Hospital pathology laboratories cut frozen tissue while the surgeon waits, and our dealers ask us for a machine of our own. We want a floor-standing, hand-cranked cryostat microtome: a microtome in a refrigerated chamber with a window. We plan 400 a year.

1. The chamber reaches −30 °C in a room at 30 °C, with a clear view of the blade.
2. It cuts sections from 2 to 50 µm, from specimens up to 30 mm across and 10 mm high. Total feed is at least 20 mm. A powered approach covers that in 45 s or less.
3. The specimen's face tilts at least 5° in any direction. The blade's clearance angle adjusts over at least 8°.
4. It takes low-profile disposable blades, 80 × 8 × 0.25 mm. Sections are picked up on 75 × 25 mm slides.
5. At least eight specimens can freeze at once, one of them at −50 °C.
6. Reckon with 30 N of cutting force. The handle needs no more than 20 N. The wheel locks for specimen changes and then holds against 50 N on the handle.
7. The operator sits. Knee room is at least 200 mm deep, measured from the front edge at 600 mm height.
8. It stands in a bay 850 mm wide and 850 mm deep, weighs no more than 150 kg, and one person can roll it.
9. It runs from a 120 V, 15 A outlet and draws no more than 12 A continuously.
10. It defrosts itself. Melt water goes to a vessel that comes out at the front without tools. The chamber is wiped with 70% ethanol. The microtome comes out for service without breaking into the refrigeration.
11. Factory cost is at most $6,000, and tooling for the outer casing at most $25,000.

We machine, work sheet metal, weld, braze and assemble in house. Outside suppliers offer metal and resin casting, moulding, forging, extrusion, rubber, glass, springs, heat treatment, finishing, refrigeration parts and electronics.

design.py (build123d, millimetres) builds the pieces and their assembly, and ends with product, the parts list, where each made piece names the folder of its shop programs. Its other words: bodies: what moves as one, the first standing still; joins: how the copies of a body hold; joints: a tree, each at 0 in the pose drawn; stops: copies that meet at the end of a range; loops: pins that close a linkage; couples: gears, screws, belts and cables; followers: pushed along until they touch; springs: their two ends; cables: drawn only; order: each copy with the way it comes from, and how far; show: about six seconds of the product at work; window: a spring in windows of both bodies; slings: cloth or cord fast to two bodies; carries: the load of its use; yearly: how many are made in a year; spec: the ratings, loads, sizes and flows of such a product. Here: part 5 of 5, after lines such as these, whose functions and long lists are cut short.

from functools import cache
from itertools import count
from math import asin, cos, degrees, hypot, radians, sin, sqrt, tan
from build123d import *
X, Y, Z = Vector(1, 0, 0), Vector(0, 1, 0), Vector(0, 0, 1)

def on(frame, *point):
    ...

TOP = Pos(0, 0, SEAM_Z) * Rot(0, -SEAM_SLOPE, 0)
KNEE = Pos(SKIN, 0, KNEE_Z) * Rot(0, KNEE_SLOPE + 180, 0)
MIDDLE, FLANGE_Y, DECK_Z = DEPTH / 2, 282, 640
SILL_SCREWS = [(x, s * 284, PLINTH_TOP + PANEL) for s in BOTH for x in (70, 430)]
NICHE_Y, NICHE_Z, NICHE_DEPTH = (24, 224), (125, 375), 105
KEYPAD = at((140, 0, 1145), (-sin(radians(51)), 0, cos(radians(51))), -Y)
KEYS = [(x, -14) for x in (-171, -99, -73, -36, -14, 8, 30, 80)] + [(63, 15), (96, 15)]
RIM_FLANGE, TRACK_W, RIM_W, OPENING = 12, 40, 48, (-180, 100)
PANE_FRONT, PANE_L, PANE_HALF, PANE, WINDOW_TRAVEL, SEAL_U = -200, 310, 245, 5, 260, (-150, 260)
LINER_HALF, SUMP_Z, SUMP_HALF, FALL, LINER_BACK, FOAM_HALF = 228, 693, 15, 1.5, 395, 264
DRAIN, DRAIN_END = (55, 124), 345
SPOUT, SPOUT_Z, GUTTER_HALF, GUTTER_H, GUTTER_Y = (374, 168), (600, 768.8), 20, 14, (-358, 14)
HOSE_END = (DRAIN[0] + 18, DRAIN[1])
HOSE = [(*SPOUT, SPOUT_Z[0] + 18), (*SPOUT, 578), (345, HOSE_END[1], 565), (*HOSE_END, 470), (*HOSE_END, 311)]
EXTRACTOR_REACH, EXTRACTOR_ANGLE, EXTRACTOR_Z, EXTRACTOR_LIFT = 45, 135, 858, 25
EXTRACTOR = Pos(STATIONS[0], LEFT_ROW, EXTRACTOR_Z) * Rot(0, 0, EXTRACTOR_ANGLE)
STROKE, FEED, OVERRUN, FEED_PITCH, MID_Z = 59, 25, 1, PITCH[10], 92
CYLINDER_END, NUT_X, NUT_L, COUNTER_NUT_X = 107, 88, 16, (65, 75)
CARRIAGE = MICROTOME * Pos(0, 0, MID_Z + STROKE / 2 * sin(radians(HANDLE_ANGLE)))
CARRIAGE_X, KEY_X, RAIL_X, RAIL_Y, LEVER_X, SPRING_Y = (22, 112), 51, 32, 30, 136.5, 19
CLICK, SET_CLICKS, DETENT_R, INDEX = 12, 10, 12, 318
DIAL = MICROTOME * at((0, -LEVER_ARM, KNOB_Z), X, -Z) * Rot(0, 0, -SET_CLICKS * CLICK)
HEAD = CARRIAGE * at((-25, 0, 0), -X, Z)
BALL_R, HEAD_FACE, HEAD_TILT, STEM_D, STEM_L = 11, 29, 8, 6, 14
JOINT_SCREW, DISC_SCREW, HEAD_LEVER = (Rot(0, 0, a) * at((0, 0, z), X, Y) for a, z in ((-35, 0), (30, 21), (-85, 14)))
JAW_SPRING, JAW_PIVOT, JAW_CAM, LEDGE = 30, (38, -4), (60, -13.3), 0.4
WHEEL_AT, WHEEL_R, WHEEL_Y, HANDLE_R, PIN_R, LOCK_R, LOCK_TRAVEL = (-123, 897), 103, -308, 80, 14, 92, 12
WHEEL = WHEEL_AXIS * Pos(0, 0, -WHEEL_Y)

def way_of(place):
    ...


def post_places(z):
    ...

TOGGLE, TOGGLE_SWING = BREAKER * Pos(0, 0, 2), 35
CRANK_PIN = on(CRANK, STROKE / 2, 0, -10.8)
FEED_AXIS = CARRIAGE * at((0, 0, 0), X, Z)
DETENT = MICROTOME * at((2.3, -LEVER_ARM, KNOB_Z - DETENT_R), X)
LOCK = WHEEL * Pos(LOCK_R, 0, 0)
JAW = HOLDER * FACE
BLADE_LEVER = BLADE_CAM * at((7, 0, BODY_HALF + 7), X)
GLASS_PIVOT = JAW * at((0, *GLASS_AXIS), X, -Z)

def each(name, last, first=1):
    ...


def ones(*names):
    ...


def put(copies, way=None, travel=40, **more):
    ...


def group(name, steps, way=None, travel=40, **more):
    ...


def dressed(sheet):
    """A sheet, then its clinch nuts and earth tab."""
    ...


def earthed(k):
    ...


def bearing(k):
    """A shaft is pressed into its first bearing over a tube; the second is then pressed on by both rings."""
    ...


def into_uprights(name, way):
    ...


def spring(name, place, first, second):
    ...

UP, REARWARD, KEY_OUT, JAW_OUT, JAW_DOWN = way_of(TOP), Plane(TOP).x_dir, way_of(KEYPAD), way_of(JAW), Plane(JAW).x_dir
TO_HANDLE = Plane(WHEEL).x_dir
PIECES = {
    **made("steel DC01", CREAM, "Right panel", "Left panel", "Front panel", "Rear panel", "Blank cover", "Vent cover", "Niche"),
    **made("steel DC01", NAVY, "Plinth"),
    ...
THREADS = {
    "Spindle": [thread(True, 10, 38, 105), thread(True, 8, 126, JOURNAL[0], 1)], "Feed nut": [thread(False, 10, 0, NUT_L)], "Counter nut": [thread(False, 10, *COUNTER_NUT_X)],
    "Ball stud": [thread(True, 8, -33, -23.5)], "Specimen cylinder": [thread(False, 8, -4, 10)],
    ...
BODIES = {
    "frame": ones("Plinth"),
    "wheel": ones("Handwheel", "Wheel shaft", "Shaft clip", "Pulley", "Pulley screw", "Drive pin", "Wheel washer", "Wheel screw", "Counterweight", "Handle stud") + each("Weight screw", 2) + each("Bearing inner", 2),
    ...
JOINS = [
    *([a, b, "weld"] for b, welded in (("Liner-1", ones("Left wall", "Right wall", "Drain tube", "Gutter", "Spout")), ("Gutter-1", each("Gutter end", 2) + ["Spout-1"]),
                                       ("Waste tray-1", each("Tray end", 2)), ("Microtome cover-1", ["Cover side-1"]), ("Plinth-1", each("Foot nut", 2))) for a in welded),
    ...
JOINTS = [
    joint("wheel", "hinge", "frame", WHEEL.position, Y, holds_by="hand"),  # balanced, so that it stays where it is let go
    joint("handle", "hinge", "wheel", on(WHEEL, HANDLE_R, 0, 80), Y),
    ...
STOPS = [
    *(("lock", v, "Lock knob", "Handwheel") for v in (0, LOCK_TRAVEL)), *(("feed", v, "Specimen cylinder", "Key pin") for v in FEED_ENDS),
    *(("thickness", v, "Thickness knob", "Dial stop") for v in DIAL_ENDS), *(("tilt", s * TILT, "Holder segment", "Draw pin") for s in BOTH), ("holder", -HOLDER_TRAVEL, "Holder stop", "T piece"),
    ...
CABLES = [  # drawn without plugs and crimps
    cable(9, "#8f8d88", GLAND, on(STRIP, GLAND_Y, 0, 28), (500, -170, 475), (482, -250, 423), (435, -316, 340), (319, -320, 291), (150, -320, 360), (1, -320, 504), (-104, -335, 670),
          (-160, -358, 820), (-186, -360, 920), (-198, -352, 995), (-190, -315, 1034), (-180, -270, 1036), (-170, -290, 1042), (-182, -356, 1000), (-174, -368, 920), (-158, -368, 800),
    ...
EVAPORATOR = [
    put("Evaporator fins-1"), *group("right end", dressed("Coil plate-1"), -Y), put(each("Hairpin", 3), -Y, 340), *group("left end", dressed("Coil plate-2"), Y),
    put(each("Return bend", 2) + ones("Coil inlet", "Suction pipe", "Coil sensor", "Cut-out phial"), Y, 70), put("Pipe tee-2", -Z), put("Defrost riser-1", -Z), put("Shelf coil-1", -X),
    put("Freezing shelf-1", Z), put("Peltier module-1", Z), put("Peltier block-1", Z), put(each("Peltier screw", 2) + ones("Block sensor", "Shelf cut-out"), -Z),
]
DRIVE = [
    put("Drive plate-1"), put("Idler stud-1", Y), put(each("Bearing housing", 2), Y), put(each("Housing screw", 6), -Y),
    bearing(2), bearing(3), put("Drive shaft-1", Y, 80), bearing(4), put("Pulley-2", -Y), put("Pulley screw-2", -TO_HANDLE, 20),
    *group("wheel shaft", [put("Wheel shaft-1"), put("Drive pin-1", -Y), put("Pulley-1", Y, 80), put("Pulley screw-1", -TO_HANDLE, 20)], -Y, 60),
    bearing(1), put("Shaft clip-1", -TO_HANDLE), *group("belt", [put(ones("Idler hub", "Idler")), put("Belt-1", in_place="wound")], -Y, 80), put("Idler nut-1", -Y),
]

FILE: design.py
CHAMBER = [
    *dressed("Liner-1"), *group("left wall", dressed("Left wall-1"), Y), put("Right wall-1", -Y), put("Drain tube-1", -Z),
    *group("gutter", [put("Gutter-1"), put("Gutter end-1", -Y), put("Gutter end-2", Y), put("Spout-1", -Z)], path=[Z * 120, X * -30, Z * 350]), put("Gutter heater-1", Z, 400),
    *group("evaporator", EVAPORATOR, Z, 800), put(each("Coil screw", 4), X), put(each("Shelf screw", 2), Y),
    put("Insulation-1", in_place="poured"), put(each("Post", 4), -Z, 80), *group("deck", [*dressed("Deck-1"), *earthed(2), put(each("Deck stud", 4), Z)], -Z, 450), put(each("Post screw", 4), -Z),
    put(each("Grommet", 2) + each("Post seal", 2) + each("Front post seal", 2), Z), put("Shaft seal-1", Y), put("Valve phial-1", -Z, 130),
    *group("drive", DRIVE, -Y, 200), put(each("Drive plate screw", 2), Z), put(each("Drive plate nut", 2), -Z),
]
FEED_UNIT = [
    put("Feed housing-1"), put(["Spindle bearing outer-1", "Spindle bearing inner-1"], -X, 12), put("Spindle-1", -X, 60),
    put(["Spindle bearing outer-2", "Spindle bearing inner-2"], X, 60), put("Spindle nut-1", path=[X * 30, Y * 50]),
    *group("feed lever", [put("Slip hub-1"), put("One-way clutch-1", X), put("Feed lever-1", X), put("Wave washer-1", X), put("Hub clip-1", -Y)], path=[X * 23.3, Y * -60]),
    put("Motor coupling-1", X), put(ones("Feed motor", "Motor shaft"), X), put(each("Motor screw", 4), -X, 70), put(each("Coupling screw", 2), -Y),
    put("Lever stop-1", -Z), put("Stop nut-1", -Z), put("Feed spring-1", Z), put("Spring screw-1", Z),
]
SLIDEWAY = [
    put("Carriage-1"), put("Cylinder bush-1", -X), put("Cylinder bush-2", X, 70),
    *group("cylinder", [put("Specimen cylinder-1"), put("Counter nut-1", X, 60), put("Nut pin-1", -Y), put("Nut spring-1", X), put("Feed nut-1", X), put("Nut pin-2", -Y)], -X, 100),
    put(each("End sensor", 2) + ["Key pin-1"], Z),
    *group("feed unit", FEED_UNIT, X, 90), put(each("Feed housing screw", 2), X, 80), put("Slot cover-1", -X), put(each("Slot cover screw", 2), -X),
    *(put([f"Fixed rail-{k}", f"Moving rail-{k}"], Y) for k in (1, 2)), put(each("Rail screw", 4), Y), put("Column-1", Y), put(each("Column screw", 8), Y), put(each("Preload screw", 4), X),
]
CRANK_UNIT = [
    put("Crank block-1"), bearing(6), put("Crankshaft-1", -Y, 60), bearing(5),
    *group("crank arm", [put("Crank arm-1"), put("Crank pin-1", Y)], Y), put("Crank screw-1", -TO_HANDLE), put("Link block-1", Y),
    put("Cam shaft-1", X, 120), put(each("Cam clip", 2), Z), put("Thickness cam-1", X), put("Dial screw-1", Plane(DIAL).y_dir),
]
HEAD_UNIT = [
    put("Head-1"), put("Ball stud-1", X), put("Head ring-1", X), put("Joint screw-1", way_of(HEAD * JOINT_SCREW)), put("Disc screw-1", way_of(HEAD * DISC_SCREW)),
    put("Hand lever-1", way_of(HEAD * HEAD_LEVER)), put("Lever cap-1", way_of(HEAD * HEAD_LEVER)), put("Specimen disc-1", -X), put("Disc ring-1", -X),
]
MICROTOME_UNIT = [
    put("Base-1"), put("T piece-1", Z), put(each("T piece screw", 2), Z),
    *group("slideway", SLIDEWAY, Z), put(each("Upright screw", 2), -Z), *group("crank unit", CRANK_UNIT, -Y, 120), put(each("Upright screw", 4, 3), -Z),
    put("Front plate-1", path=[X * -35, Z * 220]), put(each("Upright screw", 6, 5), -Z), put(ones("Detent spring", "Dial stop"), -X), put("Detent ball-1", -X), put("Thickness knob-1", -X),
    put("Dial screw-2", Plane(DIAL).y_dir, 12), *group("head unit", HEAD_UNIT, -X),
    *group("case", [*dressed("Microtome cover-1"), put("Cover side-1", -Y), put("Sensor-1", Y), put("Sensor nut-1", -Y), put("Small grommet-1", Z)], Z, 250),
    put(each("Case screw", 2), -Y), put(each("Case screw", 4, 3), Y),
]
BLADE_HOLDER = [
    put("Holder body-1"), put("Blade cam-1", -Y, 130), put("Blade cam clip-1", JAW_DOWN), put("Hand lever-2", -JAW_DOWN), put("Lever cap-2", -JAW_DOWN),
    put("Jaw spring-1", JAW_OUT), put("Pressure plate-1", JAW_OUT), put("Jaw pin-1", Y), put("Jaw pin-2", -Y), put("Jaw screw-1", JAW_OUT), put("Glass lug-1", JAW_OUT), put(each("Lug screw", 2), JAW_OUT),
    *group("anti-roll", [put("Glass arm-1"), put("Anti-roll glass-1", -JAW_OUT), put("Glass clamp screw-1", -Y)], JAW_OUT),
    put("Glass spring-1", JAW_DOWN), put("Glass screw-1", JAW_DOWN, 60), put("Arm clip-1", JAW_OUT),
    *group("holder foot", [put("Holder base-1"), put("Holder stop-1", -Z), put("Holder segment-1", Z), put("Draw pin-1", Z), put("Tilt screw-1", -X), put("Shift clamp-1", Y, 60), put("Clamp pin-1", Z)], Y, 140),
    put("Base clamp-1", -Y, 70), put("Shift stop-1", -Z), put("Blade-1", -Y, 100),
]
RIM_UNIT = [
    put("Rim-1"), put("Rim insert-1", -Y), put("Rim insert-2", Y), put("Ceiling foam-1", -UP), put("Ceiling foam-2", -UP), put(ones("Lamp holder", "Chamber fan"), -UP), put(each("Lamp screw", 2) + each("Chamber fan screw", 2), -UP),
    put("Lamp-1", Y), *group("grille", dressed("Lamp grille-1"), -REARWARD, 60), put(each("Grille screw", 3), -REARWARD), put(each("Window seal", 2) + each("Window contact", 2) + ["Lead seal-1"], UP),
]
TRAY_UNIT = [
    *dressed("Board tray-1"), put(each("Standoff", 6), -UP), put(each("Cable clamp", 3) + ["Grommet-3"], UP), put(ones("Control board", "Power supply", "Relay module"), UP), put(each("Board screw", 6) + each("Module screw", 4), UP),
]
KEY_UNIT = [
    put("Display board-1"), *(put([f"Key switch-{k}", f"Key-{k}"], KEY_OUT) for k in range(1, 11)), put(each("Temperature display", 2) + ["Clock display-1"], KEY_OUT),
    *group("key plate", [put("Key plate-1"), put(each("Key standoff", 10), KEY_OUT)], KEY_OUT), put(each("Display screw", 10), -KEY_OUT), put("Key foil-1", KEY_OUT),
]
HOOD_UNIT = [
    put("Hood-1"), put("Catch bush-1", -Y), *group("breaker plate", dressed("Breaker plate-1"), -Y), put(ones("Breaker", "Breaker toggle"), Y), put(each("Breaker screw", 4), -Y),
    put("Fan grille-1", -REARWARD), put("Hood fan-1", -REARWARD), put(each("Fan screw", 4), REARWARD), put(each("Fan nut", 4), -REARWARD), *group("keypad", KEY_UNIT, KEY_OUT), put("Feed keypad-1", Z),
    put("Stay screw-2", -UP),  # driven through the strap once the hood is on its hinge and open
]
REAR_UNIT = [
    *dressed("Fuse strip-1"), *earthed(1), put(each("Fuse holder", 5) + ones("Temperature cut-out", "Voltage selector", "Cord gland"), X, 60), put(each("Gland nut", 2) + each("Panel nut", 6), -X, 60),
    *group("rear panel", dressed("Rear panel-1"), X), put(each("Fuse strip screw", 2), X),
]
ORDER = [
    *dressed("Plinth-1"), put("Footrest-1", -X), put(each("Footrest screw", 3), X),
    put(each("Foot nut", 2), Z), put(each("Levelling foot", 2), -Z, 100), put(each("Upright", 4), Z), *into_uprights("Frame screw", Z),
    put(ones("Compressor", "Condenser"), Z), put(each("Compressor screw", 4) + each("Condenser screw", 4), Z, 30), put(each("Plinth nut", 16, 5), -Z, 70),
    *(put([f"{name}-{k}" for name in unit], -Z, 70) for unit in (("Castor fork", "Castor wheel"), ("Swivel head", "Swivel fork", "Swivel wheel")) for k in (1, 2)),
    put(each("Castor screw", 4), Z), put("Niche-1", Z), put(each("Niche screw", 4), Z, 25),
    *group("drier", [put("Drier-1"), put("Pressure switch-1", Y)], Z), put(ones("Y piece", "Pipe tee", "Suction loop", "Access valve"), Z), put("Defrost valve-2", Y), put("Defrost pipe-1", Y, 15),
    put(ones("Defrost valve", "Discharge pipe", "Liquid pipe", "Accumulator"), Z), put(ones("Expansion valve", "Hot gas pipe"), Z), put("Y piece-2", Z),
    *group("chamber", CHAMBER, Z, 320), *into_uprights("Deck nut", -Z), put(ones("Drain tap", "Tap plug"), -Z),
    put(ones("Suction lagging", "Inlet lagging"), in_place="wound"), put("Defrost hose-1", in_place="threaded"), put("Hose clip-1", along="Defrost hose-1"),
    *group("left side", [*dressed("Left panel-1"), put("Cord cleat-1", X), put(each("Cleat screw", 2), -X)], Y, 70), *group("right side", dressed("Right panel-1"), -Y, 100),
    *(put(f"Sill screw-{k + 1}", path=[Z * 30, Y * (-y / 6), X * (x - MIDDLE)]) for k, (x, y, _) in enumerate(SILL_SCREWS)), put(each("Plinth nut", 4), -Z, 70),
    put("Coupling-1", Y), *group("microtome", MICROTOME_UNIT, path=[Y * 30, Z * 350]), put("Shelf cover-1", Z, 330), put("Large disc-1", Z, 250), put("Blade guard-1", Z, 250),
    *(step for k in range(2, 10) for step in group(f"disc {k}", [put(f"Specimen disc-{k}"), put(f"Disc ring-{k}", Z)], Z, 250)),
    put("Extractor bracket-1", -Y, 20), put(each("Bracket screw", 2), -Y),
    *group("extractor", [put("Extractor arm-1"), put("Extractor bush-1", Z), put("Extractor rod-1", Z, 70), put("Extractor knob-1", Z), put("Extractor weight-1", -Z)], Z, 250),
    put("Pivot washer-1", Z), put("Pivot screw-1", Z),
    *group("rim", RIM_UNIT, UP, 70), put(each("Rim screw", 8), UP),
    *(put(f"Base screw-{k + 1}", path=[Z * 45, X * -x, Z * 350]) for k, (x, _, _) in enumerate(post_places(0))),  # with these, the pane, the grille and the lamp out, the microtome is lifted and tipped up through the opening
    *group("waste tray", [put("Waste tray-1"), put("Tray end-1", -Y), put("Tray end-2", Y)], path=[Z * 15, X * -75, Z * 350]), *group("blade holder", BLADE_HOLDER, path=[X * -25, Z * 350]),
    *group("sliding window", [put("Window-1"), put("Window grip-1", UP), put(each("Busbar", 2), -UP)], UP),
    *group("tray", TRAY_UNIT, UP), put(each("Tray screw", 4), UP), put(ones("Fixed leaf", "Moving leaf"), UP, 60), put(each("Leaf screw", 3), UP),
    put("Hood stay-1", UP), put("Stay screw-1", UP),
    *group("front", [*dressed("Front panel-1"), put("Fascia-1", -X), put(each("Fascia screw", 4), X)], -X, 160), put(each("Front screw", 6) + each("Strip screw", 6), -X), put(each("Knee screw", 4), way_of(KNEE)),
    *group("rear", REAR_UNIT, X, 70), put(each("Rear screw", 10), X), put(ones("Blank cover", "Vent cover"), -Y), put(each("Cover screw", 8), -Y),
    *group("hood unit", HOOD_UNIT, UP, 120), put(each("Hinge screw", 3), REARWARD), put("Hood screw-1", -Y), put("Hood screw-2", Y),
    *group("handwheel", [put("Handwheel-1"), put("Counterweight-1", Y), put(each("Weight screw", 2), Y), put(ones("Handle stud", "Handle"), -Y),
                         *group("bolt", [put("Lock bolt-1"), put("Friction ring-1", -Y)], Y), put("Lock knob-1", TO_HANDLE)], -Y),
    put("Wheel washer-1", -Y), put("Wheel screw-1", -Y), put("Bottle-1", -X, 120), put("Mains plug-1", Z),
]


def act(name, moved, grip, place, by, *curve):
    return {"act": name, "joint": moved, "from": curve[0][0], "to": curve[-1][0], "grip": grip, "at": place, "hold": "Plinth-1", "by": by, "curve": curve, "source": "worked"}


ACTS = [
    act("switch on", "breaker", "Breaker toggle-1", on(TOGGLE * Rot(TOGGLE_SWING / 2, 0, 0), 0, 0, 12), ["toggle spring of the bought breaker"], (0, 2), (20, 10), (25, -4), (TOGGLE_SWING, 0)),
    act("key press", "lamp key", "Key-10", on(KEYPAD, *KEYS[-1], 2), ["snap dome of the bought switch", "the foil over it"], (0, 0.5), (0.25, 3), (0.32, 2.3), (0.4, 4.5)),
    act("sash", "window", "Window grip-1", on(TOP, PANE_FRONT + 9, 0, TRACK_W + 17), [ones("Window seal", "Window"), ["Window seal-2", "Window-1"], ones("Window", "Rim")], (0, 24), (5, 20), (WINDOW_TRAVEL, 20)),
    act("lift", "extractor", "Extractor knob-1", on(EXTRACTOR, 0, 0, 40), [ones("Extractor rod", "Extractor bush")], (0, 2.3), (EXTRACTOR_LIFT, 2.3)),
    act("disc clamp open", "disc screw", "Disc screw-1", on(HEAD * DISC_SCREW, 0, 0, 38), [ones("Disc screw", "Specimen disc")], (0, 200), (20, 8), (180, 5)),
    act("disc from head", "disc", "Specimen disc-1", on(HEAD, 0, 0, HEAD_FACE + 2), [ones("Specimen disc", "Head")], (0, 0.1), (STEM_L + 2, 0.1)),
    act("anti-roll plate aside", "glass.turn", "Glass arm-1", on(JAW, 31, 20, 7), [ones("Glass arm", "Glass screw")], (0, 0.15), (85, 0), (120, -0.08)),
    act("blade clamp open", "blade clamp", "Lever cap-2", on(BLADE_LEVER, 0, 0, 26), [ones("Blade cam", "Jaw screw"), "Jaw spring-1", "the squeeze that the hand has set"], (0, 12), (15, 0.2), (90, 0.1)),
    act("knob detent", "thickness", "Thickness knob-1", on(DIAL, 0, 0, -12), [ones("Detent ball", "Thickness knob"), "Detent spring-1"], (0, 30), (CLICK / 4, 45), (CLICK / 2, 12), (CLICK, -15)),
    act("cut a section", "wheel", "Handwheel-1", on(WHEEL, HANDLE_R, 0, 38), ["Feed spring-1", "cutting force, belt and grease"], (0, 320), (90, 400), (180, 480), (270, 240), (360, 320)),
    act("lock the wheel", "lock", "Lock knob-1", on(LOCK, 16, 0, 11 + LOCK_TRAVEL), [ones("Friction ring", "Handwheel")], (0, 6), (1, 4), (LOCK_TRAVEL, 4)),
    act("bottle out", "bottle", "Bottle-1", (*DRAIN, NICHE_Z[0] + 168), [ones("Bottle", "Niche")], (0, 0.6), (110, 0.5)),
]
SPEC = {
    "size": [730, 730, 1200], "grams": 135000, "volts": 120, "watts": 1440, "range_c": [-35, 35], "bar": 25,  # the chamber at its coldest, the room at its warmest
    "hot": {"Gutter heater-1": 65},  # it limits itself
    "wetted": ones("Specimen disc", "Blade", "Pressure plate", "Anti-roll glass", "Waste tray", "Liner"), "meets": ["water", "ethanol"],
    "mates": [],
    "work": [{"drive": "wheel", "by": "hand", "out": "stroke", "travel": STROKE, "newtons": 30}, {"drive": "spindle", "by": "motor", "out": "feed", "travel": FEED, "newtons": 20, "rated": 300}],  # the stepper at 28 rpm, 0.7 mm/s
    "loads": [{"in": pipe, "bar": 25} for pipe in ones("Discharge pipe", "Hairpin", "Suction pipe")] + [{"joint": "wheel", "newton_metres": 4}],
    "flows": [{"of": "water", "bar": 0, "in": (*DRAIN, SUMP_Z - 5), "out": (*DRAIN, DRAIN_END - 30), "open": {"tap": 0}, "shut": {"tap": 90}, "bore": 6},
              {"of": "water", "bar": 0, "in": (SPOUT[0], SPOUT[1] + 2.7, SPOUT_Z[1] - 8), "out": (*HOSE_END, HOSE[-1][2] + 5)}],
    "acts": ACTS,
}

product = {
    "name": "Cryostat microtome",
    "yearly": 400,
    "pieces": {name: {**piece, **({"threads": THREADS[name]} if name in THREADS else {})} for name, piece in PIECES.items()},
    "bodies": BODIES,
    "joins": JOINS,
    "joints": JOINTS,
    "stops": [{"joint": name, "at": value, "between": ones(a, b)} for name, value, a, b in STOPS] + [{"joint": "lamp key", "at": v, "between": ["Key-10", "Key switch-10"]} for v in (0, 0.4)],
    "loops": [{"between": ["link", "crank"], "at": CRANK_PIN - Y * 5, "axis": Y}],
    "couples": [{"follows": "crank", "drive": "wheel", "between": ["Pulley-2", "Pulley-1"], "belt": "Belt-1"}, {"follows": "idler", "drive": "wheel", "between": ones("Idler", "Pulley"), "belt": "Belt-1"},
                *({"follows": "feed", "drive": "spindle", "ratio": FEED_PITCH / 360, "between": ones(nut, "Spindle")} for nut in ("Feed nut", "Counter nut"))],
    "followers": [{"joint": "feed lever", "between": ones("Feed lever", "Thickness cam"), "toward": -1}, {"joint": "jaw", "between": ones("Jaw screw", "Blade cam"), "toward": 1},
                  {"joint": "detent", "between": ones("Detent ball", "Thickness knob"), "toward": -1}, {"joint": "glass.slide", "between": ones("Glass arm", "Glass screw"), "toward": 1}],
    "springs": [spring("Feed spring", CARRIAGE * Pos(LEVER_X, SPRING_Y, 2), "feed lever", "stroke"), spring("Jaw spring", JAW * Pos(JAW_SPRING, 0, -15.5), "shift", "jaw"),
                spring("Glass spring", GLASS_PIVOT * Pos(0, 0, 50), "shift", "glass height"), spring("Detent spring", DETENT, "detent", "frame"),
                spring("Nut spring", FEED_AXIS * Pos(0, 0, COUNTER_NUT_X[1]), "feed", "feed")],
    "slings": [["Hood stay-1", "frame", "hood"]],
    "cables": CABLES,
    "order": ORDER,
    "carries": [{"on": ["Footrest-1"], "newtons": 300}],
    "spec": SPEC,
    "show": [{"move": {"breaker": TOGGLE_SWING}, "seconds": 0.4}, {"light": True, "seconds": 0.3}, {"move": {"window": WINDOW_TRAVEL}, "seconds": 1.2},
             {"move": {"spindle": 360 * FEED / FEED_PITCH}, "seconds": 1.2}, {"move": {"wheel": 720}, "seconds": 3.2, "steady": True}],
}
